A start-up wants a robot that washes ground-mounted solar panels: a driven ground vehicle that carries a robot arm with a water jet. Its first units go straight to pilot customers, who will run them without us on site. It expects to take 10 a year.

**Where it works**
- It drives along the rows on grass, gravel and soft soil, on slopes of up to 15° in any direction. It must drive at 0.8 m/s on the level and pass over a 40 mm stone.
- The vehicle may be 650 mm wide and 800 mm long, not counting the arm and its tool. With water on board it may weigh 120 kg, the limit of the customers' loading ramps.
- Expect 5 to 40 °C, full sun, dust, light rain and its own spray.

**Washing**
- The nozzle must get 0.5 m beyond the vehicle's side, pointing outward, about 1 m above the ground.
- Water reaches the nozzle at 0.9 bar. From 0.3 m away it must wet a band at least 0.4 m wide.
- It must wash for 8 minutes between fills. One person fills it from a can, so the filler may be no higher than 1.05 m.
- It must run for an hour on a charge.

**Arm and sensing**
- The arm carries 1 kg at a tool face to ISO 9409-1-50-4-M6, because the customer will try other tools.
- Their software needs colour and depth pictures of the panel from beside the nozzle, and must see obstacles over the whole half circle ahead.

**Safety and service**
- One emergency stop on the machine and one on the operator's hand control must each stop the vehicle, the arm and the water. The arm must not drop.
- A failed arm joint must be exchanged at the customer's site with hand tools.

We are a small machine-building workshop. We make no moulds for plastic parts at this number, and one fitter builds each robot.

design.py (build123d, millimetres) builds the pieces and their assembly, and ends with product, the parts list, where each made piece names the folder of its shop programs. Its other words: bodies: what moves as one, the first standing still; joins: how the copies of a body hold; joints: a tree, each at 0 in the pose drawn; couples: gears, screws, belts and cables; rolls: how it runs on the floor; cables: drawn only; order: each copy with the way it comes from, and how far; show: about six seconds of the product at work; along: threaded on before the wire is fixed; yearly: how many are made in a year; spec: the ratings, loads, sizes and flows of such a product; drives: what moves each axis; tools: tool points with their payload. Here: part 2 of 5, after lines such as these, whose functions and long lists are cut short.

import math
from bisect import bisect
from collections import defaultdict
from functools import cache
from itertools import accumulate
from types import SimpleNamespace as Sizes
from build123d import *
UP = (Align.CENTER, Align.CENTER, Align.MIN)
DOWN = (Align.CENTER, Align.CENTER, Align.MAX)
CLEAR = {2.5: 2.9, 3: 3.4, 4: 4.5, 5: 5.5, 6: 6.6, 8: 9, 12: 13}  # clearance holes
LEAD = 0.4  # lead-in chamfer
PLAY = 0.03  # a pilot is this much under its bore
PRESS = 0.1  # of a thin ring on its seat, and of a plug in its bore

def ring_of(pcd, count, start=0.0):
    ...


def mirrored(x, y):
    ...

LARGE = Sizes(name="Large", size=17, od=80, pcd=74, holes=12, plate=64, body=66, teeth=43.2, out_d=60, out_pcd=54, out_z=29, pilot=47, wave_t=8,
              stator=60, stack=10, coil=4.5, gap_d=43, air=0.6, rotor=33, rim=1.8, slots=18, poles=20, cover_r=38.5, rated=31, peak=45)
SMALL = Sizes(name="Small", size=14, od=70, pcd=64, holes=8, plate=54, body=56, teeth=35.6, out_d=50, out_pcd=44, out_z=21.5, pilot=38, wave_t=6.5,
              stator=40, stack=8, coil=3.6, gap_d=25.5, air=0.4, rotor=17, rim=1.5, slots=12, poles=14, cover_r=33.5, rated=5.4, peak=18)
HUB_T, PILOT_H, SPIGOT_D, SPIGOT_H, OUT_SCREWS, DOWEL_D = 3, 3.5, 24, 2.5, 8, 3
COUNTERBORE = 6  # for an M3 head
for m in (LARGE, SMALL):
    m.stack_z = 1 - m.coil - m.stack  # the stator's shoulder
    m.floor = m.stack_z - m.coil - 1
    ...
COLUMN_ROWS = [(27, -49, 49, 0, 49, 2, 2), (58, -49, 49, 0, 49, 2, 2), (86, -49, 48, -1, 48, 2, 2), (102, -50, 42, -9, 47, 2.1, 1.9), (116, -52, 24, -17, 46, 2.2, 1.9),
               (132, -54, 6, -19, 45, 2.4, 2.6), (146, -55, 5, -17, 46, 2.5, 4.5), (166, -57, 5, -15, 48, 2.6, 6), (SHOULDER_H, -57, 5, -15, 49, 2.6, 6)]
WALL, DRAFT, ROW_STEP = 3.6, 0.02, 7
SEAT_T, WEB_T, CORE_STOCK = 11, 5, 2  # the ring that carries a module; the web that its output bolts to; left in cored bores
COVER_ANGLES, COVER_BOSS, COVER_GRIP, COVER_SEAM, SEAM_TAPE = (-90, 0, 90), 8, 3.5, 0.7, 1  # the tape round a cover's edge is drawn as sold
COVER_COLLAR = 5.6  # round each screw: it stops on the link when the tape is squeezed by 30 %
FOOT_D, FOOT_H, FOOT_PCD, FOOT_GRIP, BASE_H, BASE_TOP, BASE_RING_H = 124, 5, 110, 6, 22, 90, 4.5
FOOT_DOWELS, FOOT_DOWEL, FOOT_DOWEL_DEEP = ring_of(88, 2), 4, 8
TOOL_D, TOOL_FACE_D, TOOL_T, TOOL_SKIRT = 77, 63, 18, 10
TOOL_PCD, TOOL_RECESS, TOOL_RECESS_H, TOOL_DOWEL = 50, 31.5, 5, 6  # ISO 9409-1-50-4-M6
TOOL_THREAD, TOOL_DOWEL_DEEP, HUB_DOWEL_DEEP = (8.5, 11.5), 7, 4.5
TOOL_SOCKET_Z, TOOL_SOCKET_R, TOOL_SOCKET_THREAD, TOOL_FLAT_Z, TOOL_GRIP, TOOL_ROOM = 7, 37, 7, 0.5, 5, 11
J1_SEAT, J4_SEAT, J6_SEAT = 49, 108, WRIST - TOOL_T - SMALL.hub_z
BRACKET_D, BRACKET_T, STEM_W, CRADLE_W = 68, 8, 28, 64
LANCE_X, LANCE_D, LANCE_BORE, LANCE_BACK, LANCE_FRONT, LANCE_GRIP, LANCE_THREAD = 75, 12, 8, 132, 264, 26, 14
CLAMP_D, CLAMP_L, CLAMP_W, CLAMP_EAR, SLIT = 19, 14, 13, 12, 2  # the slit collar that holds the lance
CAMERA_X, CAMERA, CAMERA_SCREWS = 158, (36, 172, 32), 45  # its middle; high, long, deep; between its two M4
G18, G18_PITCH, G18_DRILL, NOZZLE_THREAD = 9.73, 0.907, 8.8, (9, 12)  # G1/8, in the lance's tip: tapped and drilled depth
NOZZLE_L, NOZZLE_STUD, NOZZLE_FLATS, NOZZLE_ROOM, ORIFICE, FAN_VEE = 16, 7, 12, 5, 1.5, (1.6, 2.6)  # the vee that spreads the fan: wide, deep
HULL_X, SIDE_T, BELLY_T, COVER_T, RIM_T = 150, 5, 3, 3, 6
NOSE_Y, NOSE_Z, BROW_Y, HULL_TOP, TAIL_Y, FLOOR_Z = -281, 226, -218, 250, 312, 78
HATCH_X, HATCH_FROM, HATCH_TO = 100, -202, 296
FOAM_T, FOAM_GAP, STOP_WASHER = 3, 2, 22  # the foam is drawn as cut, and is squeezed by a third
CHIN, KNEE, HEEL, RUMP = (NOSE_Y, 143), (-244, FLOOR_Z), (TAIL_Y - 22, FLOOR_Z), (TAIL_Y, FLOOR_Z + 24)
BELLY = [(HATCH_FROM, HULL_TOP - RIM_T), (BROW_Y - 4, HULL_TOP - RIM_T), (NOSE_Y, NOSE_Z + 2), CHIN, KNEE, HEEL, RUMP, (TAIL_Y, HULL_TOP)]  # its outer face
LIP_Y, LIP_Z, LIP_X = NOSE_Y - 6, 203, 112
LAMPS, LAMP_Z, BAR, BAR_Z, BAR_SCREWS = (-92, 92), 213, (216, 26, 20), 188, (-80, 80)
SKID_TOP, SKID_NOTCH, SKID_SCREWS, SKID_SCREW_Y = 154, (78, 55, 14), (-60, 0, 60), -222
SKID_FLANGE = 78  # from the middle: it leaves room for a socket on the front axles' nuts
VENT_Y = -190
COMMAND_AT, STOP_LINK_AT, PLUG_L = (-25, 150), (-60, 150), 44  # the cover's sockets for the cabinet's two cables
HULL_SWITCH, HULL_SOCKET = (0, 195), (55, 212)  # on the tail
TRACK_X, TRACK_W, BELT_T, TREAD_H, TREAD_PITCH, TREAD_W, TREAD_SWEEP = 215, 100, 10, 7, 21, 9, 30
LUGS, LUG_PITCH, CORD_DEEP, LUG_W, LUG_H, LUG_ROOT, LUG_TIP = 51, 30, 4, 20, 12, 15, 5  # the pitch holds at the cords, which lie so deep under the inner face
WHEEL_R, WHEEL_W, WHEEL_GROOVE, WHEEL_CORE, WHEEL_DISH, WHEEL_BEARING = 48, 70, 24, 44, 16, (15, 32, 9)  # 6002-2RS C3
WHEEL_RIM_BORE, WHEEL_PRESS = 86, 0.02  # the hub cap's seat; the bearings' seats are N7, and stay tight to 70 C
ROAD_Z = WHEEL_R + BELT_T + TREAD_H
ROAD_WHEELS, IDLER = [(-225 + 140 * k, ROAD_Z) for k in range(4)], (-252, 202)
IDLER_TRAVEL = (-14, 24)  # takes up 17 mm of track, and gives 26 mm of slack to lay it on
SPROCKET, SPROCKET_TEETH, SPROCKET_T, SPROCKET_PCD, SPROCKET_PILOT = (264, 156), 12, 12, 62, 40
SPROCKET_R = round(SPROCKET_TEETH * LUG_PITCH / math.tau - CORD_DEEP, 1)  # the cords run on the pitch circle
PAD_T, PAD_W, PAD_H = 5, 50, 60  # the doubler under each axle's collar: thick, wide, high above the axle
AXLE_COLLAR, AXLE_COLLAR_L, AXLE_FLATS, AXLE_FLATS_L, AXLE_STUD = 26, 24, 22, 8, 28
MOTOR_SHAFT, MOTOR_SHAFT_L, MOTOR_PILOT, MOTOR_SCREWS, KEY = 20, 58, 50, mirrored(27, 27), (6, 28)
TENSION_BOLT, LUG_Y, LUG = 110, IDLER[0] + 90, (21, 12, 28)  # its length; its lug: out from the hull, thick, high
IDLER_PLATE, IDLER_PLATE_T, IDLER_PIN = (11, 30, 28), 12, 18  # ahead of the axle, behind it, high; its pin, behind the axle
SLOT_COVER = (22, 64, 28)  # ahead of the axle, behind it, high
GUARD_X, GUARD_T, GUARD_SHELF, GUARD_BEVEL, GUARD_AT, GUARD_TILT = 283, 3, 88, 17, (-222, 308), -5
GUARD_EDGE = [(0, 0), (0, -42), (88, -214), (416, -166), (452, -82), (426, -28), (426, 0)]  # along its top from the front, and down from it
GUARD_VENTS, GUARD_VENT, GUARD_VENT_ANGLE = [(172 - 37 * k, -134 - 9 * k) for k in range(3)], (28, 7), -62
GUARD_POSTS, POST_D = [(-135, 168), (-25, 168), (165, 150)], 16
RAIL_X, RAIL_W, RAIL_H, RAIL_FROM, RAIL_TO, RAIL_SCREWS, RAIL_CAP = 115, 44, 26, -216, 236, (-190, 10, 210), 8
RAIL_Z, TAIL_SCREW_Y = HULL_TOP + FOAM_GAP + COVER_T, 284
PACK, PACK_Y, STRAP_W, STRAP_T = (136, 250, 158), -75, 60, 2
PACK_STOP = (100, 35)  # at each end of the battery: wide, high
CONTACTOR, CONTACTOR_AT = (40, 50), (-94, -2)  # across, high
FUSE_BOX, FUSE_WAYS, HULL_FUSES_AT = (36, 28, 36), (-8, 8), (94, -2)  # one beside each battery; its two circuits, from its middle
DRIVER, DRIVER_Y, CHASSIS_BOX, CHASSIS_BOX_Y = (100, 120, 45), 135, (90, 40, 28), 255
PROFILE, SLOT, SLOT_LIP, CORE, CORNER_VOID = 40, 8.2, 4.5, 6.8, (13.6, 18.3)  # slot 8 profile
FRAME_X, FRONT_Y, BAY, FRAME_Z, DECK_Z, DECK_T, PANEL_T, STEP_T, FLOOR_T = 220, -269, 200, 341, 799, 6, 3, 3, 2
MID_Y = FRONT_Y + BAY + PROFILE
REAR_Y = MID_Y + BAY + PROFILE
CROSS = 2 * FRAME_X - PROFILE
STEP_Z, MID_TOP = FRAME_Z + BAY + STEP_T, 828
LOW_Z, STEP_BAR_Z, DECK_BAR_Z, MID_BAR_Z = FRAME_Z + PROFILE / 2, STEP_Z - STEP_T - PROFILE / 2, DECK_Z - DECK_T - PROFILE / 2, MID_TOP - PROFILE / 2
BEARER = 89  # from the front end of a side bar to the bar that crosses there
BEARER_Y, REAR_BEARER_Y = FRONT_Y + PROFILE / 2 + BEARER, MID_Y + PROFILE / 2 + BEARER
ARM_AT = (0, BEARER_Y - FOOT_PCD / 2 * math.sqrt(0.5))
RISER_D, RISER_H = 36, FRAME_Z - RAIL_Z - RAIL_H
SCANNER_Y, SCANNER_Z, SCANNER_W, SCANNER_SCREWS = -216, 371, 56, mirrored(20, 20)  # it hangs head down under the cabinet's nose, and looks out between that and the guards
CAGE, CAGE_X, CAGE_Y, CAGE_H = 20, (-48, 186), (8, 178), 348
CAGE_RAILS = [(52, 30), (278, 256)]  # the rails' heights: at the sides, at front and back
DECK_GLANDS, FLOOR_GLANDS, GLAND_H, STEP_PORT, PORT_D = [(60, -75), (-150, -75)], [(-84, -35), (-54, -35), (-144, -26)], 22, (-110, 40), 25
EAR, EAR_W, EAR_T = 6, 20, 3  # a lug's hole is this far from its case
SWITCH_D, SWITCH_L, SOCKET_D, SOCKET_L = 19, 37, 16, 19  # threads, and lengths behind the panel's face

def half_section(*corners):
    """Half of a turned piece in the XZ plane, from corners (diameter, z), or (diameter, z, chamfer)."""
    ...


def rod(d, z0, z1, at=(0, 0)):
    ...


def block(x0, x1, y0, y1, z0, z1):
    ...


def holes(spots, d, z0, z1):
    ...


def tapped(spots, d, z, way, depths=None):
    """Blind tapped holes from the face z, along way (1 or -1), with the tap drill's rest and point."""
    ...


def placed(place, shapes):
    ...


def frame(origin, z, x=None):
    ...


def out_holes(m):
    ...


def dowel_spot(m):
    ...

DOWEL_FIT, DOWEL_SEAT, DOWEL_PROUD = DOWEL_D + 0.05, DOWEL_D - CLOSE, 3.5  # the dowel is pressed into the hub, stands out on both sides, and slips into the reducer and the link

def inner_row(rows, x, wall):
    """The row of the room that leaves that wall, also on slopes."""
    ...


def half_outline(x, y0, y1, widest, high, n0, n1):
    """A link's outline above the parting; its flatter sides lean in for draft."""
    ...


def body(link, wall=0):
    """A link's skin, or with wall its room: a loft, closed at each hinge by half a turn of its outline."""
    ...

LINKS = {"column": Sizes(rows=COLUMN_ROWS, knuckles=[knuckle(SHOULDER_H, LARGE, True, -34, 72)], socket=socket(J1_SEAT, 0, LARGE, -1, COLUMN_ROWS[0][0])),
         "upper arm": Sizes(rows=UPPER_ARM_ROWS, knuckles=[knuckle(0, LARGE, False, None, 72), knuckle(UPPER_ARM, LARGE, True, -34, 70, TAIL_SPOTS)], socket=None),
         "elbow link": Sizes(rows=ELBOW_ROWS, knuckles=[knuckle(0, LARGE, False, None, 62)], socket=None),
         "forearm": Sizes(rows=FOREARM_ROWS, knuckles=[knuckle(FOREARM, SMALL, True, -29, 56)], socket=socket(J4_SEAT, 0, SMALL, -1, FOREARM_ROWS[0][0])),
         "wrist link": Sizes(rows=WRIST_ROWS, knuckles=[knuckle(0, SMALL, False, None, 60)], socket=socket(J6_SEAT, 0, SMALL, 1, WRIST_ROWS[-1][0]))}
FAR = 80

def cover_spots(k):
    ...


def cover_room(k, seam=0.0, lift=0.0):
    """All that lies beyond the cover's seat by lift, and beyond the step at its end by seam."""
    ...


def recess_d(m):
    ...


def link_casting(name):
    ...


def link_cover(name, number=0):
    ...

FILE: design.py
def make_seam_tape(name, number=0):
    """Runs all round a cover's edge: along its seat, and over its end."""
    k = LINKS[name].knuckles[number]
    end, way = COVER_SEAM - k.reach, -1 if k.holds else 1
    x = (k.place * Pos(end, 0, 0)).position.X
    skin, room = (Wire([top, top.mirror(Plane.XY)]) for top in (half_outline(x, *inner_row(LINKS[name].rows, x, wall)) for wall in (0.2, WALL - 0.2)))
    seat = Plane(k.place).offset(k.cut)
    outward = seat.z_dir * way * SEAM_TAPE
    outside, hollow = (body(name, wall) & (Pos(shift) * Face.make_rect(8 * FAR, 2 * FAR, seat)) for wall, shift in ((0, outward), (WALL, Vector())))
    with BuildPart() as tape:
        extrude(Face(skin, [room]), amount=SEAM_TAPE, dir=(way, 0, 0))
        add(cover_room(k, -SEAM_TAPE, SEAM_TAPE), mode=Mode.INTERSECT)
        extrude((Pos(-outward) * outside - hollow).faces().sort_by_distance(seat.origin)[0], amount=SEAM_TAPE, dir=outward)
        add(cover_room(k, COVER_SEAM - SEAM_TAPE, -SEAM_TAPE), mode=Mode.INTERSECT)
        add(placed(k.place, holes(cover_spots(k), COVER_COLLAR, -FAR, FAR)), mode=Mode.SUBTRACT)
    return tape.part


def make_column():
    return link_casting("column")


def make_upper_arm():
    return link_casting("upper arm")


def make_elbow_link():
    return link_casting("elbow link")


def make_forearm():
    return link_casting("forearm")


def make_wrist_link():
    return link_casting("wrist link")


def make_column_cover():
    return link_cover("column")


def make_shoulder_cover():
    return link_cover("upper arm")


def make_upper_arm_cover():
    return link_cover("upper arm", 1)


def make_elbow_cover():
    return link_cover("elbow link")


def make_forearm_cover():
    return link_cover("forearm")


def make_wrist_cover():
    return link_cover("wrist link")


FOOT_HOLES = ring_of(FOOT_PCD, 4, 45)
J1_OUTPUT = frame((0, 0, J1_SEAT), (0, 0, -1), (1, 0, 0))  # the first module, seen from the base
FOOT_POCKET, BASE_ROOM = 12, 70


def make_arm_base():
    seat = J1_SEAT - LARGE.hub_z
    with BuildPart() as base:
        revolve(half_section((BASE_ROOM, 0, LEAD), (FOOT_D, 0, LEAD), (FOOT_D, FOOT_H), (2 * COLUMN_ROWS[0][2] + 2, BASE_H), (BASE_TOP, BASE_H), (BASE_TOP, BASE_H + 2, LEAD),
                             (LARGE.out_d + 2, BASE_H + 2, LEAD), (LARGE.out_d + 2, seat), (SPIGOT_D, seat, LEAD), (SPIGOT_D, seat - WEB_T), (BASE_ROOM, seat - WEB_T)), Axis.Z)
        with BuildSketch(Plane.XY.offset(FOOT_GRIP)):
            with PolarLocations(FOOT_PCD / 2 + FOOT_POCKET / 2, 4, 45):
                SlotCenterToCenter(FOOT_POCKET, FOOT_POCKET)
        extrude(amount=BASE_H, mode=Mode.SUBTRACT)
        add(holes(FOOT_HOLES, CLEAR[6], 0, FOOT_GRIP) + holes(FOOT_DOWELS, FOOT_DOWEL + 0.05, 0, FOOT_DOWEL_DEEP), mode=Mode.SUBTRACT)
        web = (LARGE.hub_z, LARGE.hub_z + WEB_T)
        add(placed(J1_OUTPUT, holes(out_holes(LARGE), CLEAR[3], *web) + holes(dowel_spot(LARGE), DOWEL_FIT, *web)), mode=Mode.SUBTRACT)
    return base.part


def make_base_ring():
    with BuildPart() as ring:
        revolve(half_section((BASE_TOP - PRESS, 0, 0.3), (2 * COLUMN_ROWS[0][2], 0), (2 * COLUMN_ROWS[0][2], BASE_RING_H, 0.5), (BASE_TOP - PRESS, BASE_RING_H)), Axis.Z)
    return ring.part


TOOL_HOLES, TOOL_DOWEL_AT = ring_of(TOOL_PCD, 4, 45), ring_of(TOOL_PCD, 1)
TOOL_SOCKET = frame((0, TOOL_SOCKET_R, TOOL_SOCKET_Z), (0, 1, 0), (0, 0, 1))


def make_tool_flange():
    """z = 0 lies on the last module's hub."""
    with BuildPart() as flange:
        revolve(half_section((0, TOOL_ROOM), (SPIGOT_D, TOOL_ROOM), (SPIGOT_D, 0, LEAD), (recess_d(SMALL), 0), (recess_d(SMALL), -TOOL_SKIRT), (TOOL_D, -TOOL_SKIRT, LEAD), (TOOL_D, TOOL_T - 5),
                             (TOOL_FACE_D, TOOL_T - 5), (TOOL_FACE_D, TOOL_T, LEAD), (TOOL_RECESS, TOOL_T, LEAD), (TOOL_RECESS, TOOL_T - TOOL_RECESS_H), (0, TOOL_T - TOOL_RECESS_H)), Axis.Z)
        add(block(-20, 20, TOOL_SOCKET_R, TOOL_D, TOOL_FLAT_Z, TOOL_T), mode=Mode.SUBTRACT)
        add(holes(out_holes(SMALL), CLEAR[3], 0, TOOL_T) + holes(out_holes(SMALL), COUNTERBORE, TOOL_GRIP, TOOL_T), mode=Mode.SUBTRACT)
        add(holes(dowel_spot(SMALL), DOWEL_FIT, 0, HUB_DOWEL_DEEP) + holes(TOOL_DOWEL_AT, TOOL_DOWEL, TOOL_T - TOOL_DOWEL_DEEP - 0.5, TOOL_T) + tapped(TOOL_HOLES, 6, TOOL_T, -1, TOOL_THREAD), mode=Mode.SUBTRACT)
        add(TOOL_SOCKET * (rod(8, -TOOL_SOCKET_THREAD, 0) + rod(7, -TOOL_SOCKET_R + SPIGOT_D / 2 - 2, 0)), mode=Mode.SUBTRACT)
    return flange.part


def make_tool_socket():
    with BuildPart() as socket:
        revolve(half_section((0, -6), (8, -6, 0.5), (8, 0), (11, 0), (11, 2), (10, 2), (10, 4, 0.5), (7, 4), (7, 1), (0, 1)), Axis.Z)
    return socket.part


def make_socket_cap():
    with BuildPart() as cap:
        revolve(half_section((0, 1.5), (7.1, 1.5, 0.4), (7.1, 4), (10, 4), (10, 5.5, 0.5), (0, 5.5)), Axis.Z)
    return cap.part


CLAMP_SCREW = frame((LANCE_X + CLAMP_EAR, 0, -(CLAMP_L + SLIT) / 2), (0, -1, 0), (1, 0, 0))
CAMERA_HOLES = [(CAMERA_X, side * CAMERA_SCREWS / 2) for side in (-1, 1)]
CAMERA_PLUG, CAMERA_PLUG_L = (CAMERA_X + 7, 0), 24


def make_tool_bracket():
    top = CAMERA_X + CAMERA[0] / 2
    with BuildPart() as bracket:
        with BuildSketch() as plan:
            Circle(BRACKET_D / 2)
            side = [(0, STEM_W / 2 + 10), (LANCE_X - 20, STEM_W / 2), (LANCE_X + 30, STEM_W / 2), (CAMERA_X - 14, CRADLE_W / 2), (top, CRADLE_W / 2)]
            Polygon(*[(x, -y) for x, y in side], *side[::-1], align=None)
            fillet(plan.vertices().filter_by_position(Axis.X, LANCE_X - 21, top + 1), 8)
        extrude(amount=BRACKET_T)
        Cylinder(TOOL_RECESS / 2 - 0.15, TOOL_RECESS_H - 1, align=DOWN)  # ISO 9409 pilot
        with BuildSketch(Plane.XZ):  # rib
            Polygon((BRACKET_D / 2 - 6, BRACKET_T), (top - CAMERA[0] - 1, BRACKET_T), (top - CAMERA[0] - 1, BRACKET_T + 14), (LANCE_X - 8, LANCE_GRIP - 2), align=None)
        extrude(amount=4, both=True)
        with BuildSketch():
            with Locations((LANCE_X, 0)):
                RectangleRounded(LANCE_D + 12, STEM_W, 6)
        extrude(amount=LANCE_GRIP)
        with BuildSketch():  # collar
            with Locations((LANCE_X, 0)):
                Circle(CLAMP_D / 2)
                Rectangle(CLAMP_EAR + 5, CLAMP_W, align=(Align.MIN, Align.CENTER))
        extrude(amount=-CLAMP_L)
        add([block(LANCE_X, top, -SLIT / 2, SLIT / 2, -CLAMP_L, 0), block(LANCE_X - 3, top, -STEM_W, STEM_W, -SLIT, 0), CLAMP_SCREW * rod(CLEAR[4], -CLAMP_W, CLAMP_W)], mode=Mode.SUBTRACT)
        add(block(top - CAMERA[0] - 5, top - CAMERA[0] - 0.3, -CRADLE_W / 2 + 8, CRADLE_W / 2 - 8, BRACKET_T, BRACKET_T + 20))  # the camera's ledge
        add(holes(TOOL_HOLES, CLEAR[6], 0, BRACKET_T) + holes(CAMERA_HOLES, CLEAR[4], 0, BRACKET_T) + holes([CAMERA_PLUG], 13, 0, BRACKET_T), mode=Mode.SUBTRACT)
        add([rod(LANCE_D + 0.2, -CLAMP_L, LANCE_GRIP, (LANCE_X, 0)), rod(TOOL_DOWEL + 0.2, 0, 6, TOOL_DOWEL_AT[0])], mode=Mode.SUBTRACT)
    return bracket.part


def make_camera():
    """z = 0 is its back."""
    high, long, deep = CAMERA
    with BuildPart() as camera:
        with BuildSketch():
            SlotOverall(long, high, rotation=90)
        extrude(amount=deep)
        fillet(camera.edges().group_by(Axis.Z)[0], 8)
        fillet(camera.edges().group_by(Axis.Z)[-1], 2)
        with BuildSketch(Plane.XY.offset(deep)):
            SlotOverall(long - 16, high - 10, rotation=90)
        extrude(amount=-1, mode=Mode.SUBTRACT)
        add(holes([(x - CAMERA_X, y) for x, y in CAMERA_HOLES], 4, 0, 6), mode=Mode.SUBTRACT)
    return camera.part


def make_camera_window():
    with BuildPart() as window:
        with BuildSketch():
            SlotOverall(CAMERA[1] - 16, CAMERA[0] - 10, rotation=90)
        extrude(amount=1)
        add(holes([(0, y) for y in (-48, -8, 30)], 11, 0.6, 1), mode=Mode.SUBTRACT)  # projector, colour and infrared lenses
    return window.part


def make_camera_plug():
    with BuildPart() as plug:
        Cylinder(5.5, CAMERA_PLUG_L, align=DOWN)
        fillet(plug.edges().group_by(Axis.Z)[0], 2)
    return plug.part


def make_lance():
    """M12 x 1 at the rear and G1/8 in the tip, made tight with thread sealant."""
    deep, drilled = (LANCE_FRONT - z for z in NOZZLE_THREAD)
    with BuildPart() as lance:
        revolve(half_section((LANCE_BORE, -LANCE_BACK), (LANCE_D, -LANCE_BACK, 0.7), (LANCE_D, LANCE_FRONT, LEAD), (G18, LANCE_FRONT), (G18, deep), (G18_DRILL, deep), (G18_DRILL, drilled),
                             (LANCE_BORE, drilled - 0.15)), Axis.Z)
    return lance.part


def make_nozzle():
    """z = 0 lies on the lance's tip. The vee cuts the end of a blind bore, and lays the fan along x."""
    (wide, deep), end = FAN_VEE, NOZZLE_L - 1
    with BuildPart() as nozzle:
        with BuildSketch():
            RegularPolygon(NOZZLE_FLATS / 2, 6, major_radius=False)
        extrude(amount=6)
        revolve(half_section((0, -NOZZLE_STUD), (G18, -NOZZLE_STUD, 0.5), (G18, 0), (11, 0), (11, 9), (7, NOZZLE_L), (0, NOZZLE_L)), Axis.Z)
        revolve(half_section((0, -NOZZLE_STUD), (NOZZLE_ROOM, -NOZZLE_STUD), (NOZZLE_ROOM, end - 6), (2.4, end - 4), (2.4, end - 1), (1.6, end - 0.3), (0, end)), Axis.Z, mode=Mode.SUBTRACT)
        with BuildSketch(Plane.YZ):
            Polygon((0.35, NOZZLE_L - deep), (wide / 2, NOZZLE_L), (-wide / 2, NOZZLE_L), (-0.35, NOZZLE_L - deep), align=None)
        extrude(amount=NOZZLE_FLATS, both=True, mode=Mode.SUBTRACT)
    return nozzle.part


ELBOW_Z, ELBOW_L = -11, 24


def make_hose_elbow():
    """z = 0 meets the lance's rear end; the hose is pushed in from +x."""
    with BuildPart() as elbow:
        with BuildSketch():
            RegularPolygon(7.5, 6, major_radius=False)
        extrude(amount=LANCE_THREAD - 2)
        revolve(half_section((0, ELBOW_Z - 8), (15, ELBOW_Z - 8, 3), (15, 0), (0, 0)), Axis.Z)
        side = frame((0, 0, ELBOW_Z), (1, 0, 0))
        add(side * rod(13, 0, ELBOW_L))
        add([rod(LANCE_D, 0, LANCE_THREAD), rod(7, ELBOW_Z - 4, 0), side * rod(6, 0, ELBOW_L), side * rod(8.2, 10, ELBOW_L)], mode=Mode.SUBTRACT)
    return elbow.part


# ================================================================ chassis
def folded(path, thick, radius=None):
    """The section of a bent sheet whose face follows the path, with the metal to its left. Radius is the inner one."""
    radius, points = radius or thick, [Vector(p) for p in path]
    ways = [(b - a).normalized() for a, b in zip(points, points[1:])]
    lefts = [Vector(-w.Y, w.X) for w in ways]
    inward = [lefts[0], *((a + b) / (1 + a.dot(b)) for a, b in zip(lefts, lefts[1:])), lefts[-1]]
    other = [p + n * thick for p, n in zip(points, inward)]
    section = Face(Wire.make_polygon(points + other[::-1]))
    for k in range(1, len(points) - 1):
        left_turn = ways[k - 1].cross(ways[k]).Z > 0
        for corner, outer in ((points[k], left_turn), (other[k], not left_turn)):
            section = section.fillet_2d(radius + thick * outer, [section.vertices().sort_by_distance(corner)[0]])
    return section


ALONG_X = frame((0, 0, 0), (1, 0, 0), (0, 1, 0))  # its x and y are the robot's y and z
ALONG_Y = frame((0, 0, 0), (0, -1, 0), (1, 0, 0))  # its x and y are the robot's x and z, its z is -y
COVER_SCREWS = [(side * RAIL_X, y) for y in (*RAIL_SCREWS, TAIL_SCREW_Y) for side in (-1, 1)]
MOTOR_HOLES = [(SPROCKET[0] + u, SPROCKET[1] + v) for u, v in MOTOR_SCREWS]
SIDE_EDGE, AXLE_LOBE, AXLE_HOLE = 4, 17, 12.2  # the sides stand out beyond the belly for the fillet welds


def make_hull_side():
    """Its x and y are the robot's y and z."""
    front, rear, low = NOSE_Y - 2.5, TAIL_Y + 2.5, FLOOR_Z - SIDE_EDGE
    lobes = [p for y, z in ROAD_WHEELS for p in ((y - 32, low), (y - 10, z - AXLE_LOBE), (y + 10, z - AXLE_LOBE), (y + 32, low))]
    slot_from, slot_to = IDLER[0] + IDLER_TRAVEL[0], IDLER[0] + IDLER_TRAVEL[1] + IDLER_PIN
    with BuildPart() as side:
        with BuildSketch():
            Polygon((BROW_Y, HULL_TOP), (front, NOSE_Z + 2), (front, CHIN[1] - 4), (ROAD_WHEELS[0][0] - 19, low - 12), *lobes[1:], (HEEL[0] + 2, low), (rear, RUMP[1] - 2), (rear, HULL_TOP), align=None)
            with Locations(ROAD_WHEELS):
                Circle(AXLE_HOLE / 2, mode=Mode.SUBTRACT)
            with Locations(((slot_from + slot_to) / 2, IDLER[1])):
                SlotCenterToCenter(slot_to - slot_from, 12.3, mode=Mode.SUBTRACT)
            with Locations(SPROCKET):
                Circle(MOTOR_PILOT / 2 + 0.15, mode=Mode.SUBTRACT)
            with Locations(MOTOR_HOLES + GUARD_POSTS):
                Circle(CLEAR[6] / 2, mode=Mode.SUBTRACT)
        extrude(amount=SIDE_T)
    return side.part


def make_axle_doubler():
    """Welded all round, over a lobe of the hull's side and well above the belly's seam."""
    half = [(10, -AXLE_LOBE), (PAD_W / 2, FLOOR_Z - SIDE_EDGE - ROAD_Z), (PAD_W / 2, PAD_H / 2), (10, PAD_H)]
    return plate(half + [(-x, y) for x, y in half[::-1]], PAD_T, ([(0, 0)], CLEAR[12]))


def make_battery_stop():
    return plate(between(PACK_STOP[0] / 2, 0, PACK_STOP[1]), SIDE_T)


def make_stop_pad():
    return plate(between(PACK_STOP[0] / 2 - 2, 6, PACK_STOP[1]), FOAM_T)


def hatch_frame(inset, hole, thick):
    """The band round the hull's hatch."""
    front, rear = BROW_Y + 2, TAIL_Y - BELLY_T
    with BuildPart() as band:
        with BuildSketch():
            with Locations((0, (front + rear) / 2)):
                Rectangle(2 * (HULL_X - SIDE_T - inset), rear - front)
            with Locations((0, (HATCH_FROM + HATCH_TO) / 2)):
                RectangleRounded(2 * HATCH_X, HATCH_TO - HATCH_FROM, 10, mode=Mode.SUBTRACT)
            with Locations(COVER_SCREWS):
                Circle(hole / 2, mode=Mode.SUBTRACT)
        extrude(amount=thick)
    return band.part


def make_hull_rim():
    return hatch_frame(0, 6, RIM_T)


def make_hull_gasket():
    """The cover stops on a washer in each of its holes."""
    return hatch_frame(7, STOP_WASHER + 0.4, FOAM_T)


def idler_slide(size, hole, thick):
    ahead, behind, high = size
    with BuildPart() as slide:
        with BuildSketch():
            with Locations(((behind - ahead) / 2, 0)):
                RectangleRounded(ahead + behind, high, 4)
            with Locations((0, 0), (IDLER_PIN, 0)):
                Circle(hole / 2, mode=Mode.SUBTRACT)
        extrude(amount=thick)
    return slide.part


def make_idler_plate():
    """The idler axle's nut. Its pin keeps it from turning, so the track is tensioned from outside"""
    return idler_slide(IDLER_PLATE, 12, IDLER_PLATE_T)


def make_slot_cover():
    """Lies under the idler's collar, and closes the slot over the whole take-up"""
    return idler_slide(SLOT_COVER, AXLE_HOLE, PAD_T)


STRAP_HOLES = [(side * (PACK[0] / 2 + 18), PACK_Y + y) for side in (-1, 1) for y in (-18, 18)]
DRIVER_HOLES = [(x, DRIVER_Y + y) for x, y in mirrored(DRIVER[0] / 2 - 10, DRIVER[1] / 2 + EAR)]
CHASSIS_BOX_HOLES = [(side * (CHASSIS_BOX[0] / 2 + EAR), CHASSIS_BOX_Y) for side in (-1, 1)]
CONTACTOR_EARS = [(0, side * (CONTACTOR[0] / 2 + EAR)) for side in (-1, 1)]
CONTACTOR_HOLES = [(CONTACTOR_AT[0] + x, CONTACTOR_AT[1] + y) for x, y in CONTACTOR_EARS]
HULL_FUSE_HOLES = [(HULL_FUSES_AT[0], HULL_FUSES_AT[1] + side * (FUSE_BOX[0] / 2 + EAR)) for side in (-1, 1)]
HULL_STUDS = STRAP_HOLES + DRIVER_HOLES + CHASSIS_BOX_HOLES + CONTACTOR_HOLES + HULL_FUSE_HOLES
SKID_HOLES = [(x, SKID_SCREW_Y) for x in SKID_SCREWS]
LAMP_HOLES, BAR_HOLES = [(x, LAMP_Z) for x in LAMPS], [(x, BAR_Z) for x in BAR_SCREWS]
LAMP_D, LAMP_THREAD, BAR_MITRE = 15, 8, 15


def make_hull_belly():
    inner = HULL_X - SIDE_T
    with BuildPart() as belly:
        extrude(ALONG_X * folded(BELLY, BELLY_T), amount=inner, both=True)
        add(holes(HULL_STUDS, 4, FLOOR_Z, FLOOR_Z + BELLY_T) + holes(SKID_HOLES, CLEAR[4], FLOOR_Z, FLOOR_Z + BELLY_T), mode=Mode.SUBTRACT)
        nose, tail = (-NOSE_Y - BELLY_T, -NOSE_Y), (-TAIL_Y, BELLY_T - TAIL_Y)
        add(placed(ALONG_Y, [rod(SWITCH_D + 0.2, *tail, HULL_SWITCH), rod(SOCKET_D + 0.2, *tail, HULL_SOCKET)]), mode=Mode.SUBTRACT)
        add(placed(ALONG_Y, holes(BAR_HOLES, CLEAR[6], *nose) + holes(LAMP_HOLES, LAMP_THREAD + 0.4, *nose)), mode=Mode.SUBTRACT)
    return belly.part


def make_tension_lug():
    """Welded to the hull's side at x = 0; the screw runs along z."""
    out, thick, high = LUG
    with BuildPart() as lug:
        with BuildSketch():
            Rectangle(out + 6, high, align=(Align.MIN, Align.CENTER))
            with Locations((out - 3, 0)):
                Circle(4, mode=Mode.SUBTRACT)
        extrude(amount=thick)
    return lug.part


COVER_PATH = [(TAIL_Y + 3 + COVER_T, RAIL_Z - 24), (TAIL_Y + 3 + COVER_T, RAIL_Z), (BROW_Y, RAIL_Z), (LIP_Y, NOSE_Z + 6), (LIP_Y, LIP_Z)]  # its outer face
COVER_X, LIP_CORNER_Z = HULL_X + 1, NOSE_Z - 4

def make_hull_cover():
    top, under = RAIL_Z, RAIL_Z - COVER_T
    with BuildPart() as cover:
        extrude(ALONG_X * folded(COVER_PATH, COVER_T), amount=COVER_X, both=True)
        with BuildSketch(Plane.XZ.offset(-LIP_Y - COVER_T)):
            for side in (-1, 1):
                Polygon(*[(side * LIP_X, LIP_Z), (side * COVER_X, LIP_Z), (side * COVER_X, LIP_CORNER_Z)][::side], align=None)
            with Locations([(x, z - 10) for x, z in LAMP_HOLES]):
                SlotCenterToCenter(20, LAMP_D + 1, rotation=90)
        extrude(amount=COVER_T, mode=Mode.SUBTRACT)
        add(holes([*COVER_SCREWS, (0, VENT_Y)], CLEAR[6], under, top) + holes([COMMAND_AT, STOP_LINK_AT], SOCKET_D + 0.2, under, top), mode=Mode.SUBTRACT)
    return cover.part


def make_skid_plate():
    (y0, z0), (y1, z1) = CHIN, KNEE
    slope, knee = (y0 - y1) / (z0 - z1), (y1 - 3, FLOOR_Z - COVER_T)
    top = (knee[0] + slope * (SKID_TOP - knee[1]), SKID_TOP)
    (wide, narrow, deep), above_bend = SKID_NOTCH, math.dist(top, knee) - 5
    with BuildPart() as plate:
        extrude(ALONG_X * folded([top, knee, (SKID_SCREW_Y + 14, knee[1])], COVER_T), amount=HULL_X - SIDE_T - SIDE_EDGE - 2, both=True)  # between the welds
        with BuildSketch(Plane((0, *top), x_dir=(1, 0, 0), z_dir=(0, -1, slope))):
            Polygon((-wide, 0), (-narrow, -deep), (narrow, -deep), (wide, 0), align=None)
            with Locations([(side * (SKID_FLANGE + FAR / 2), -above_bend - FAR / 2) for side in (-1, 1)]):
                Rectangle(FAR, FAR)
        extrude(amount=-FAR, mode=Mode.SUBTRACT)
        add(holes(SKID_HOLES, CLEAR[4], knee[1], FLOOR_Z), mode=Mode.SUBTRACT)
    return plate.part


def make_bumper_bar():
    """z = 0 lies on the nose."""
    long, out, high = BAR
    with BuildPart() as bar:
        with BuildSketch(Plane.XZ):
            Polygon((-long / 2 + out * math.tan(math.radians(BAR_MITRE)), out), (-long / 2, 0), (long / 2, 0), (long / 2 - out * math.tan(math.radians(BAR_MITRE)), out), align=None)
        extrude(amount=high / 2, both=True)
        add(tapped([(x, 0) for x in BAR_SCREWS], 6, 0, 1), mode=Mode.SUBTRACT)
    return bar.part


def make_lamp():
    with BuildPart() as lamp:
        revolve(half_section((0, -14), (LAMP_THREAD, -14, 0.5), (LAMP_THREAD, 0), (LAMP_D, 0), (LAMP_D, 7), (12, 7), (11, 9), (7, 10.5), (0, 11)), Axis.Z)
    return lamp.part


def make_vent():
    with BuildPart() as vent:
        with BuildSketch():
            RegularPolygon(5, 6, major_radius=False)
        extrude(amount=3)
        Cylinder(3, 8, align=DOWN)
    return vent.part


def make_power_switch():
    with BuildPart() as switch:
        revolve(half_section((0, -30), (17.5, -30), (17.5, -16), (SWITCH_D, -16), (SWITCH_D, 0), (22, 0), (22, 2, 0.6), (14.5, 2), (14.5, 2.3), (0, 2.3)), Axis.Z)
        add(block(-5.2, 5.2, -1.4, 1.4, -SWITCH_L, -30))  # tabs
    return switch.part


def make_charge_socket():
    with BuildPart() as socket:
        revolve(half_section((0, -SOCKET_L), (7, -SOCKET_L), (7, -15), (SOCKET_D, -15, 0.8), (SOCKET_D, 0), (20, 0), (20, 4, 0.5), (12, 4), (12, -5), (8.4, -5), (8.4, 3), (0, 3)), Axis.Z)
    return socket.part


def make_charge_cap():
    """Screws into the socket's mouth, and seals on its flange; its cord is looped round the knob."""
    with BuildPart() as cap:
        revolve(half_section((8.6, -4), (12, -4, 0.5), (12, 4), (17, 4), (17, 14, 1), (5, 14), (5, 16.5), (8, 16.5), (8, 18), (0, 18), (0, 3.2), (8.6, 3.2)), Axis.Z)
    return cap.part


def make_signal_plug():
    """z = 0 is the socket's flange; it screws into the socket's mouth."""
    with BuildPart() as plug:
        revolve(half_section((8.4, -4), (12, -4, 0.5), (12, 4), (15, 4), (15, 15, 0.5), (13, 15), (13, 32), (9, 35), (8, PLUG_L), (0, PLUG_L), (0, 3.2), (8.4, 3.2)), Axis.Z)
    return plug.part


def make_gland():
    with BuildPart() as gland:
        with BuildSketch():
            RegularPolygon(7.5, 6, major_radius=False)
        extrude(amount=3.5)
        revolve(half_section((7, -8), (12, -8), (12, 5.5), (16.7, 5.5), (16.7, 17), (12, GLAND_H), (7, GLAND_H)), Axis.Z)
        add(rod(7, 0, 3.5), mode=Mode.SUBTRACT)
    return gland.part


def make_grommet(panel):
    with BuildPart() as grommet:
        revolve(half_section((PORT_D - 5, -panel - 2), (PORT_D, -panel - 2), (PORT_D + 1.6, -panel), (PORT_D, -panel), (PORT_D, 0), (PORT_D + 5, 0), (PORT_D + 5, 2, 0.8), (PORT_D - 5, 2, 0.8)), Axis.Z)
    return grommet.part


# Running gear: z runs outward from the hull's side
TRACK_MID = TRACK_X - HULL_X
BEARING_SEATS = (TRACK_MID - WHEEL_W / 2 + WHEEL_DISH, TRACK_MID + WHEEL_W / 2 - WHEEL_DISH - WHEEL_BEARING[2])
AXLE_RELIEF = (9.4, 3.5)
CLIP_Z, CLIP_GROOVE = BEARING_SEATS[1] + WHEEL_BEARING[2], (14.3, 1.1)  # DIN 471 15 x 1


def make_road_wheel():
    _, seat, wide = WHEEL_BEARING
    face, floor = WHEEL_W / 2, WHEEL_W / 2 - WHEEL_DISH
    half = [(seat - 4, floor - wide), (seat - WHEEL_PRESS, floor - wide), (seat - WHEEL_PRESS, floor, 0.6), (WHEEL_RIM_BORE, floor, 2), (WHEEL_RIM_BORE, face, 0.6), (2 * WHEEL_R, face, 2),
            (2 * WHEEL_R, WHEEL_GROOVE / 2), (WHEEL_CORE, WHEEL_GROOVE / 2)]
    with BuildPart() as wheel:
        revolve(half_section(*half, *[(c[0], -c[1], *c[2:]) for c in half[::-1]]), Axis.Z)
    return wheel.part


def make_hub_cap():
    """z = 0 lies on the wheel's rim."""
    skirt = WHEEL_RIM_BORE + PRESS
    with BuildPart() as cap:
        revolve(half_section((0, 0), (skirt - 3, 0), (skirt - 3, -12), (skirt, -12, 0.8), (skirt, 0), (WHEEL_RIM_BORE + 4, 0), (WHEEL_RIM_BORE + 4, 2, 1), (0, 2)), Axis.Z)
    return cap.part


def make_stub_axle():
    journal, (groove, groove_w), (relief, relief_w), end = WHEEL_BEARING[0] - 0.02, CLIP_GROOVE, AXLE_RELIEF, CLIP_Z + 4
    with BuildPart() as axle:
        revolve(half_section((0, -AXLE_STUD), (12, -AXLE_STUD, 1.2), (12, PAD_T - relief_w), (relief, PAD_T - relief_w), (relief, PAD_T), (AXLE_COLLAR, PAD_T, LEAD), (AXLE_COLLAR, AXLE_COLLAR_L, 1),
                             (journal + 4, AXLE_COLLAR_L), (journal + 4, BEARING_SEATS[0]), (journal, BEARING_SEATS[0]), (journal, CLIP_Z), (groove, CLIP_Z), (groove, CLIP_Z + groove_w), (journal, CLIP_Z + groove_w),
                             (journal, end, 0.8), (0, end)), Axis.Z)
        add([block(side * AXLE_FLATS / 2, side * AXLE_COLLAR, -AXLE_COLLAR, AXLE_COLLAR, PAD_T, PAD_T + AXLE_FLATS_L) for side in (-1, 1)], mode=Mode.SUBTRACT)
    return axle.part


def make_circlip():
    inner = CLIP_GROOVE[0] / 2
    with BuildPart() as clip:
        with BuildSketch():
            with Locations((0, 0.4)):
                Circle(inner + 1.8)
            with Locations((-3.3, -inner - 1), (3.3, -inner - 1)):
                Circle(2)
                Circle(0.85, mode=Mode.SUBTRACT)
            Circle(inner, mode=Mode.SUBTRACT)
            Rectangle(3.3, 2 * inner, align=(Align.CENTER, Align.MAX), mode=Mode.SUBTRACT)
        extrude(amount=1)
    return clip.part


SPROCKET_HOLES = ring_of(SPROCKET_PCD, 4, 45)
HUB_FROM, SHAFT_END, DRUM_BOSS = 4, MOTOR_SHAFT_L - SIDE_T, 78
TEETH_FROM, TEETH_TO = TRACK_MID - SPROCKET_T / 2, TRACK_MID + SPROCKET_T / 2
HUB_WEB, DRUM_GRIP, KEYWAY = SHAFT_END + 1, 7, MOTOR_SHAFT / 2 + 2.8


def make_sprocket_hub():
    """The inner drum that the track rides on"""
    drum, rim, pilot = TRACK_MID - WHEEL_W / 2, TRACK_MID - WHEEL_GROOVE / 2, SPROCKET_PILOT - PLAY
    with BuildPart() as hub:
        revolve(half_section((MOTOR_SHAFT + PLAY, HUB_FROM, 0.5), (44, HUB_FROM, 1), (44, drum), (2 * SPROCKET_R, drum, 2), (2 * SPROCKET_R, rim), (DRUM_BOSS, rim), (DRUM_BOSS, TEETH_FROM),
                             (pilot, TEETH_FROM), (pilot, TEETH_TO + 5, 0.8), (30, TEETH_TO + 5), (30, HUB_WEB), (MOTOR_SHAFT + PLAY, HUB_WEB)), Axis.Z)
        add(block(0, KEYWAY, -KEY[0] / 2, KEY[0] / 2, HUB_FROM, HUB_WEB), mode=Mode.SUBTRACT)  # DIN 6885 keyway
        add(tapped(SPROCKET_HOLES, 6, TEETH_FROM, -1), mode=Mode.SUBTRACT)
    return hub.part


def make_sprocket_plate():
    """Its gaps are as wide as a lug's root, and are rounded out below, where the lug's tip swings in"""
    root, wide = SPROCKET_R - LUG_H - 1, LUG_ROOT + 1
    with BuildPart() as plate:
        with BuildSketch() as teeth:
            Circle(SPROCKET_R)
            with PolarLocations(root + LUG_H, SPROCKET_TEETH):
                RectangleRounded(2 * LUG_H, wide, 7, mode=Mode.SUBTRACT)
            fillet([v for v in teeth.vertices() if math.hypot(v.X, v.Y) > SPROCKET_R - 0.01], 1.5)
            Circle(SPROCKET_PILOT / 2, mode=Mode.SUBTRACT)
            with Locations(SPROCKET_HOLES):
                Circle(CLEAR[6] / 2, mode=Mode.SUBTRACT)
        extrude(amount=SPROCKET_T)
    return plate.part


def make_sprocket_drum():
    face, rim = (WHEEL_W - SPROCKET_T) / 2, (WHEEL_GROOVE - SPROCKET_T) / 2
    with BuildPart() as drum:
        revolve(half_section((SPROCKET_PILOT, 0, 0.5), (DRUM_BOSS, 0), (DRUM_BOSS, rim), (2 * SPROCKET_R, rim), (2 * SPROCKET_R, face, 2), (2 * SPROCKET_R - 12, face),
                             (2 * SPROCKET_R - 18, DRUM_GRIP + 1), (SPROCKET_PILOT, DRUM_GRIP + 1)), Axis.Z)
        add(holes(SPROCKET_HOLES, CLEAR[6], 0, face), mode=Mode.SUBTRACT)
    return drum.part


GEARBOX, KEY_Z = (78, 72), 12


def make_track_motor_case():
    """Right-angle gearbox, motor, brake and encoder; z = 0 lies on the hull's side, the motor points to +x."""
    wide, deep = GEARBOX
    with BuildPart() as case:
        with BuildSketch():
            RectangleRounded(wide, wide, 10)
        extrude(amount=-deep)
        Cylinder(MOTOR_PILOT / 2, 3, align=UP)
        with BuildSketch(Plane.YZ.offset(wide / 2)):
            with Locations((0, -deep / 2)):
                RectangleRounded(62, 62, 8)
        extrude(amount=128)
        add(frame((wide / 2 + 128, 0, -deep / 2), (1, 0, 0)) * rod(56, 0, 56))
        add(holes(MOTOR_SCREWS, 6, -12, 0) + [rod(MOTOR_SHAFT + 0.1, -20, 3), rod(30.1, -20, -5.9)], mode=Mode.SUBTRACT)
    return case.part


def key_outline():
    return Plane((0, 0, KEY_Z + KEY[1] / 2), x_dir=(0, 0, 1), z_dir=(1, 0, 0)).offset(MOTOR_SHAFT / 2 - 3.5)


def make_track_motor_shaft():
    with BuildPart() as shaft:
        revolve(half_section((0, -19.9), (30, -19.9), (30, -6), (MOTOR_SHAFT, -6), (MOTOR_SHAFT, MOTOR_SHAFT_L, 0.8), (8, MOTOR_SHAFT_L), (8, MOTOR_SHAFT_L - 17), (0, MOTOR_SHAFT_L - 17)), Axis.Z)
        add(rod(24, 4, SIDE_T + HUB_FROM))  # the hub's shoulder
        with BuildSketch(key_outline()):
            SlotOverall(KEY[1], KEY[0])
        extrude(amount=KEY[0], mode=Mode.SUBTRACT)
    return shaft.part


def make_key():
    with BuildPart() as key:
        with BuildSketch(key_outline()):
            SlotOverall(KEY[1], KEY[0])
        extrude(amount=KEY[0])
    return key.part


def track_path():
    """The track's inner face, as (y, z): arcs round the sprocket, the idler and the end road wheels, each as its centre, radius, start angle and turn."""
    wheels = [(Vector(SPROCKET), SPROCKET_R), (Vector(IDLER), WHEEL_R), (Vector(ROAD_WHEELS[0]), WHEEL_R), (Vector(ROAD_WHEELS[-1]), WHEEL_R)]
    outward = [math.atan2((b - a).Y, (b - a).X) - math.acos((r - s) / (b - a).length) for (a, r), (b, s) in zip(wheels, wheels[1:] + wheels[:1])]
    return [(centre, r, outward[k - 1], (outward[k] - outward[k - 1]) % math.tau) for k, (centre, r) in enumerate(wheels)]


def track_outline(out=0.0):
    spot = lambda centre, r, a: centre + Vector(math.cos(a), math.sin(a)) * (r + out)
    arcs = [Edge.make_three_point_arc(*(spot(c, r, a + turn * f) for f in (0, 0.5, 1))) for c, r, a, turn in track_path()]
    return [edge for arc, following in zip(arcs, arcs[1:] + arcs[:1]) for edge in (arc, Edge.make_line(arc @ 1, following @ 0))]


def on_track(edges, along):
    """The point at that distance along the outline, and the way outward there."""
    along %= sum(e.length for e in edges)
    for edge in edges:
        if along <= edge.length:
            way = edge % (along / edge.length)
            return edge @ (along / edge.length), Vector(way.Y, -way.X)
        along -= edge.length


def make_track():
    """z = 0 is its middle."""
    inner, cords, outer = track_outline(), track_outline(CORD_DEEP), track_outline(BELT_T)
    count = round(sum(e.length for e in outer) / TREAD_PITCH)
    pitch, bars = sum(e.length for e in outer) / count, []
    for k in range(count):
        for side in (-1, 1):
            ends = []
            for along, across in ((0, 0.5), (-TREAD_SWEEP / 2, TRACK_W / 4), (-TREAD_SWEEP, TRACK_W / 2 - 0.5)):
                corners = [on_track(outer, k * pitch + along + f * TREAD_W) for f in (-0.55, -0.4, 0.4, 0.55)]
                ends.append(Wire.make_polygon([p + out * high + Vector(0, 0, side * across) for (p, out), high in zip(corners, (-1.5, TREAD_H, TREAD_H, -1.5))]))
            bars.append(Solid.make_loft(ends, ruled=True))
    with BuildPart() as track:
        extrude(Face(Wire(outer), [Wire(inner)]), amount=TRACK_W / 2, both=True)
        with BuildSketch():
            for spot, out in (on_track(cords, LUG_PITCH * k) for k in range(LUGS)):
                with Locations(Location(spot - out * CORD_DEEP, math.degrees(math.atan2(out.Y, out.X)))):
                    Polygon((-LUG_H, -LUG_TIP / 2), (0.2, -LUG_ROOT / 2), (0.2, LUG_ROOT / 2), (-LUG_H, LUG_TIP / 2), align=None)
        extrude(amount=LUG_W / 2, both=True)
        add(bars)
    return track.part


def guard_place(side):
    """The guard's own frame: y runs back along its top edge, z = 0 is its top, x = 0 its outer face."""
    return Pos(side * GUARD_X, *GUARD_AT) * Rot(GUARD_TILT, 0, 0)


GUARD_PATH = [(0, min(z for _, z in GUARD_EDGE)), (0, -GUARD_BEVEL), (-GUARD_BEVEL, 0), (-GUARD_SHELF, 0)]
GUARD_HOLES = [tuple((guard_place(1).inverse() * Pos(GUARD_X, *spot)).position)[1:] for spot in GUARD_POSTS]
TRIM_W, TRIM_T, TRIM_DEEP = 9, 2.5, 10  # so deep behind the guard's face, they stay 6 clear of a track that has run to the side of its grooves
EDGE_BOND = 0.8  # the red edges are bedded in elastic polyurethane adhesive, so thick on each face of the guard


def make_right_guard():
    with BuildPart() as guard:
        extrude(ALONG_Y * folded(GUARD_PATH, GUARD_T), amount=max(y for y, _ in GUARD_EDGE), dir=(0, 1, 0))
        with BuildSketch(Plane.YZ):
            Polygon(*GUARD_EDGE, align=None)
            with Locations([Location(spot, GUARD_VENT_ANGLE) for spot in GUARD_VENTS]):
                SlotOverall(*GUARD_VENT, mode=Mode.SUBTRACT)
            with Locations(GUARD_HOLES):
                Circle(CLEAR[4] / 2, mode=Mode.SUBTRACT)
        extrude(amount=-GUARD_SHELF, mode=Mode.INTERSECT)
    return guard.part


def shelf_trim(end, way):
    """A black channel over the end of the guard's shelf."""
    drop = GUARD_EDGE[1][1] if way < 0 else GUARD_EDGE[-2][1]
    outside = [(TRIM_T, drop), (TRIM_T, 1 - GUARD_BEVEL), (1 - GUARD_BEVEL, TRIM_T), (-GUARD_SHELF, TRIM_T)]
    with BuildPart() as trim:
        extrude(Pos(0, end - way * TRIM_W, 0) * ALONG_Y * folded(outside, TRIM_T + TRIM_DEEP, 2), amount=TRIM_W + 9, dir=(0, way, 0))
        slot = [(0.2, drop - 1), (0.2, 0.08 - GUARD_BEVEL), (0.08 - GUARD_BEVEL, 0.2), (-GUARD_SHELF - 1, 0.2)]
        extrude(Pos(0, end, 0) * ALONG_Y * folded(slot, GUARD_T + 0.4, GUARD_T - 0.2), amount=TRIM_W, dir=(0, -way, 0), mode=Mode.SUBTRACT)
    return trim.part


def edge_trim(a, b, way):
    """A red channel over the guard's slanted edge from a to b."""
    a, b = Vector(0, *a), Vector(0, *b)
    along = (b - a).normalized()
    with BuildPart() as trim:
        with BuildSketch(Plane(a + along * 6, x_dir=(1, 0, 0), z_dir=along)) as section:
            Polygon(*[(x, way * y) for x, y in ((TRIM_T, -TRIM_W), (TRIM_T, 7), (-TRIM_DEEP, 7), (-TRIM_DEEP, 2), (-GUARD_T - TRIM_T, -TRIM_W))][::way], align=None)
            fillet(section.vertices().filter_by(lambda v: abs(v.Y) == 7), 2)
            with Locations((-GUARD_T / 2, -way * TRIM_W)):
                Rectangle(GUARD_T + 2 * EDGE_BOND, 2 * TRIM_W, mode=Mode.SUBTRACT)
        extrude(amount=(b - a).length - 10)
    return trim.part


def other_hand(part):
    with BuildPart() as mirrored_part:
        add(mirror(part, Plane.YZ, mode=Mode.PRIVATE))
    return mirrored_part.part


def make_left_guard():
    return other_hand(make_right_guard())


def make_right_front_trim():
    return shelf_trim(0, -1)


def make_left_front_trim():
    return other_hand(make_right_front_trim())


def make_right_rear_trim():
    return shelf_trim(GUARD_EDGE[-1][0], 1)


def make_left_rear_trim():
    return other_hand(make_right_rear_trim())


def make_right_front_edge():
    return edge_trim(*GUARD_EDGE[1:3], 1)


def make_left_front_edge():
    return other_hand(make_right_front_edge())


def make_right_rear_edge():
    return edge_trim(GUARD_EDGE[5], GUARD_EDGE[4], -1)


def make_left_rear_edge():
    return other_hand(make_right_rear_edge())


POST_L = GUARD_X - GUARD_T - HULL_X


def make_guard_post():
    with BuildPart() as post:
        Cylinder(POST_D / 2, POST_L, align=UP)
        add(tapped([(0, 0)], 6, 0, 1) + tapped([(0, 0)], 4, POST_L, -1), mode=Mode.SUBTRACT)
    return post.part


RAIL_COUNTERBORE = 11
RAIL_FLOOR, RAIL_VOID = RAIL_H - 13, (7, 18, 17)  # under the slot; a void's width, height, and 1 more than its middle


def rail_section():
    """Slot 8 on top; z = 0 is its underside."""
    slot = [(SLOT / 2, RAIL_H), (SLOT / 2, RAIL_H - SLOT_LIP), (10, RAIL_H - SLOT_LIP), (10, RAIL_FLOOR + 3), (7, RAIL_FLOOR)]
    half = [(RAIL_W / 2, 0), (RAIL_W / 2, RAIL_H - 1.5), (RAIL_W / 2 - 1.5, RAIL_H), *slot]
    voids = [[(side * (RAIL_VOID[2] - 1) + x, RAIL_H / 2 + y) for x, y in mirrored(RAIL_VOID[0] / 2, RAIL_VOID[1] / 2)] for side in (-1, 1)]
    return half + [(-x, y) for x, y in half[::-1]], voids


def section_face(outline, voids):
    return Face(Wire.make_polygon(outline), [Wire.make_polygon(void) for void in voids])


def make_payload_rail():
    with BuildPart() as rail:
        extrude(Pos(0, RAIL_FROM, 0) * ALONG_Y * section_face(*rail_section()), amount=RAIL_TO - RAIL_FROM, dir=(0, 1, 0))
        spots = [(0, y) for y in RAIL_SCREWS]
        add(holes(spots, CLEAR[6], 0, RAIL_H) + holes(spots, RAIL_COUNTERBORE, RAIL_FLOOR + 1, RAIL_H), mode=Mode.SUBTRACT)
    return rail.part


def make_rail_cap():
    with BuildPart() as cap:
        with BuildSketch():
            RectangleRounded(RAIL_W, RAIL_H - 0.6, 2.5)
        extrude(amount=RAIL_CAP)
        chamfer(cap.edges().group_by(Axis.Z)[-1], 1.5)
        with BuildSketch():
            with Locations([(side * (RAIL_VOID[2] - 1), 0) for side in (-1, 1)]):
                Rectangle(RAIL_VOID[0] - 0.3, RAIL_VOID[1] - 0.3)
        extrude(amount=-10)
    return cap.part


def make_chassis_battery():
    with BuildPart() as pack:
        Box(*PACK, align=UP)
        fillet(pack.edges().filter_by(Axis.Y), 5)
        add(placed(ALONG_Y, holes([(x, PACK[2] - 30) for x in (-25, 25)], 14, -PACK[1] / 2 - 8, -PACK[1] / 2)))  # terminals
    return pack.part


STRAP_X, STRAP_FOOT, STRAP_R = PACK[0] / 2 + STRAP_T + 0.5, PACK[0] / 2 + 27, 4


def make_battery_strap():
    x, high, foot = STRAP_X, PACK[2] + FOAM_GAP + STRAP_T, STRAP_FOOT
    with BuildPart() as strap:
        extrude(ALONG_Y * folded([(foot, STRAP_T), (x, STRAP_T), (x, high), (-x, high), (-x, STRAP_T), (-foot, STRAP_T)], STRAP_T, STRAP_R), amount=STRAP_W / 2, both=True)
        add(holes([(x, y - PACK_Y) for x, y in STRAP_HOLES], CLEAR[4], 0, STRAP_T), mode=Mode.SUBTRACT)
    return strap.part


def make_battery_pad():
    with BuildPart() as pad:
        Box(PACK[0] - 16, STRAP_W, FOAM_T, align=UP)
    return pad.part


def make_track_driver():
    wide, long, high = DRIVER
    with BuildPart() as driver:
        Box(wide, long + 4 * EAR, EAR_T, align=UP)
        Box(wide, long, high, align=UP)
        with Locations((0, 0, high)):
            with GridLocations(9, 0, 9, 1):
                Box(5, long, 16, mode=Mode.SUBTRACT)  # fins
        add(holes([(x, y - DRIVER_Y) for x, y in DRIVER_HOLES], CLEAR[4], 0, EAR_T), mode=Mode.SUBTRACT)
    return driver.part


def make_chassis_controller():
    with BuildPart() as box:
        Box(CHASSIS_BOX[0] + 4 * EAR, EAR_W, EAR_T, align=UP)
        Box(*CHASSIS_BOX, align=UP)
        add(holes([(x, 0) for x, _ in CHASSIS_BOX_HOLES], CLEAR[4], 0, EAR_T), mode=Mode.SUBTRACT)
    return box.part


def make_drive_contactor():
    across, high = CONTACTOR
    with BuildPart() as contactor:
        Box(EAR_W, across + 4 * EAR, EAR_T, align=UP)
        Cylinder(across / 2, high, align=UP)
        add(holes(CONTACTOR_EARS, CLEAR[4], 0, EAR_T), mode=Mode.SUBTRACT)
    return contactor.part


def make_laser_scanner():
    with BuildPart() as scanner:
        with BuildSketch():
            RectangleRounded(SCANNER_W, SCANNER_W, 6)
        extrude(amount=32)
        revolve(half_section((0, 32), (50, 32), (44, 58), (47, 58), (47, 66, 2), (0, 66)), Axis.Z)
        add(holes(SCANNER_SCREWS, 3, 0, 7), mode=Mode.SUBTRACT)
    return scanner.part


# ================================================================ cabinet
def quarters(points):
    return [(x * c - y * s, x * s + y * c) for c, s in ((1, 0), (0, 1), (-1, 0), (0, -1)) for x, y in points]


def frame_section():
    """Light 40 x 40 profile, slot 8, with a core that takes M8."""
    half = [(20, SLOT / 2), (20 - SLOT_LIP, SLOT / 2), (20 - SLOT_LIP, 6.2), (18.3, 6.2), (18.3, 12), (13.2, 12), (5.2, 4), (6, 2)]
    side = [(19.4, -19.4), (20, -18), *[(x, -y) for x, y in half], *half[::-1], (20, 18)]
    near, far = CORNER_VOID
    return quarters(side), [ring_of(CORE, 16), *[quarters([(near, near), (far, near), (far, far), (near, far)])[4 * k : 4 * k + 4] for k in range(4)]]


def cage_section():
    """20 x 20 profile, slot 6, with a core that takes M5."""
    half = [(10, 3), (8.2, 3), (8.2, 5.5), (6.6, 5.5), (3.9, 2.8)]
    return quarters([(9.6, -9.6), (10, -8.6), *[(x, -y) for x, y in half], *half[::-1], (10, 8.6)]), [ring_of(4.2, 12)]


END_THREAD, CAGE_THREAD = 18, 14


def profile(length, across=(), ends=(), section=frame_section):
    """A length along z. Across: holes (z, "x" or "y", d) through its middle. Ends: threads (z, d, deep) in its core."""
    with BuildPart() as bar:
        extrude(section_face(*section()), amount=length, dir=(0, 0, 1))
        for z, way, d in across:
            add(frame((0, 0, z), (way == "x", way == "y", 0)) * rod(d, -PROFILE, PROFILE), mode=Mode.SUBTRACT)
        for z, d, deep in ends:
            add(rod(d, z, z - deep if z else deep), mode=Mode.SUBTRACT)
    return bar.part


KEY_HOLE = 7  # the key reaches an end screw through this
both_ends = lambda length, d=8, deep=END_THREAD: [(0, d, deep), (length, d, deep)]
key_holes = lambda way, *heights, foot=FRAME_Z: [(z - foot, way, KEY_HOLE) for z in heights]
LONG_BAR, MID_FOOT = 2 * BAY + PROFILE, FRAME_Z + PROFILE  # the middle post stands on the long bar, and is screwed through it from below
PROFILES = {"Front post": (DECK_Z - DECK_T - FRAME_Z, key_holes("x", LOW_Z, DECK_BAR_Z) + key_holes("y", LOW_Z, DECK_BAR_Z), ()),
            "Middle post": (MID_TOP - MID_FOOT, key_holes("x", STEP_BAR_Z, MID_BAR_Z, foot=MID_FOOT) + key_holes("y", STEP_BAR_Z, DECK_BAR_Z, foot=MID_FOOT), [(0, 8, END_THREAD)]),
            "Rear post": (BAY, key_holes("x", STEP_BAR_Z) + key_holes("y", LOW_Z, STEP_BAR_Z), ()),
            "Side bar": (BAY, [(BEARER, "x", KEY_HOLE)], both_ends(BAY)),
            "Long side bar": (LONG_BAR, [(BEARER, "x", KEY_HOLE), (LONG_BAR / 2, "y", KEY_HOLE), (BEARER + BAY + PROFILE, "x", KEY_HOLE)], both_ends(LONG_BAR)),
            "Cross bar": (CROSS, (), both_ends(CROSS)),
            "Riser bar": (CROSS, [(CROSS / 2 + side * RAIL_X, "y", CLEAR[6]) for side in (-1, 1)], both_ends(CROSS))}
CAGE_LONG, CAGE_SHORT = (b - a - CAGE for a, b in (CAGE_X, CAGE_Y))
CAGE_PROFILES = {"Cage post": (CAGE_H, [(z, way, CLEAR[5]) for heights in CAGE_RAILS for z, way in zip(heights, "yx")], [(0, 5, CAGE_THREAD)]),
                 "Long cage rail": (CAGE_LONG, (), both_ends(CAGE_LONG, 5, CAGE_THREAD)),
                 "Short cage rail": (CAGE_SHORT, (), both_ends(CAGE_SHORT, 5, CAGE_THREAD))}


def make_front_post():
    return profile(*PROFILES["Front post"])


def make_middle_post():
    return profile(*PROFILES["Middle post"])


def make_rear_post():
    return profile(*PROFILES["Rear post"])


def make_side_bar():
    return profile(*PROFILES["Side bar"])


def make_long_side_bar():
    return profile(*PROFILES["Long side bar"])


def make_cross_bar():
    return profile(*PROFILES["Cross bar"])


def make_riser_bar():
    return profile(*PROFILES["Riser bar"])


def make_cage_post():
    return profile(*CAGE_PROFILES["Cage post"], cage_section)


def make_long_cage_rail():
    return profile(*CAGE_PROFILES["Long cage rail"], cage_section)


def make_short_cage_rail():
    return profile(*CAGE_PROFILES["Short cage rail"], cage_section)


def make_slot_nut(thread):
    """z = 0 bears under the slot's lips; the slot runs along x."""
    with BuildPart() as nut:
        with BuildSketch(Plane.YZ):
            Polygon((-7, -5), (7, -5), (9.5, -2.5), (9.5, 0), (3.9, 0), (3.9, 2.2), (-3.9, 2.2), (-3.9, 0), (-9.5, 0), (-9.5, -2.5), align=None)
        extrude(amount=3.9, both=True)
        Cylinder(thread / 2, 12, mode=Mode.SUBTRACT)
    return nut.part


def make_riser():
    with BuildPart() as riser:
        revolve(half_section((CLEAR[6], 0), (RISER_D, 0, 1), (RISER_D, RISER_H, 1), (CLEAR[6], RISER_H)), Axis.Z)
    return riser.part


FRONT_FACE, MID_FACE, REAR_FACE = FRONT_Y - PROFILE / 2, MID_Y + PROFILE / 2, REAR_Y + PROFILE / 2
RISERS = [(side * RAIL_X, y) for y in (BEARER_Y, REAR_BEARER_Y) for side in (-1, 1)]
DECK_SCREWS = [(side * FRAME_X, y) for side in (-1, 1) for y in (FRONT_Y + 50, MID_Y - 50)]
STEP_SCREWS = [(side * x, y) for side in (-1, 1) for x, y in ((120, MID_Y), (120, REAR_Y))]
ARM_BOLTS = [(ARM_AT[0] + x, ARM_AT[1] + y) for x, y in FOOT_HOLES]
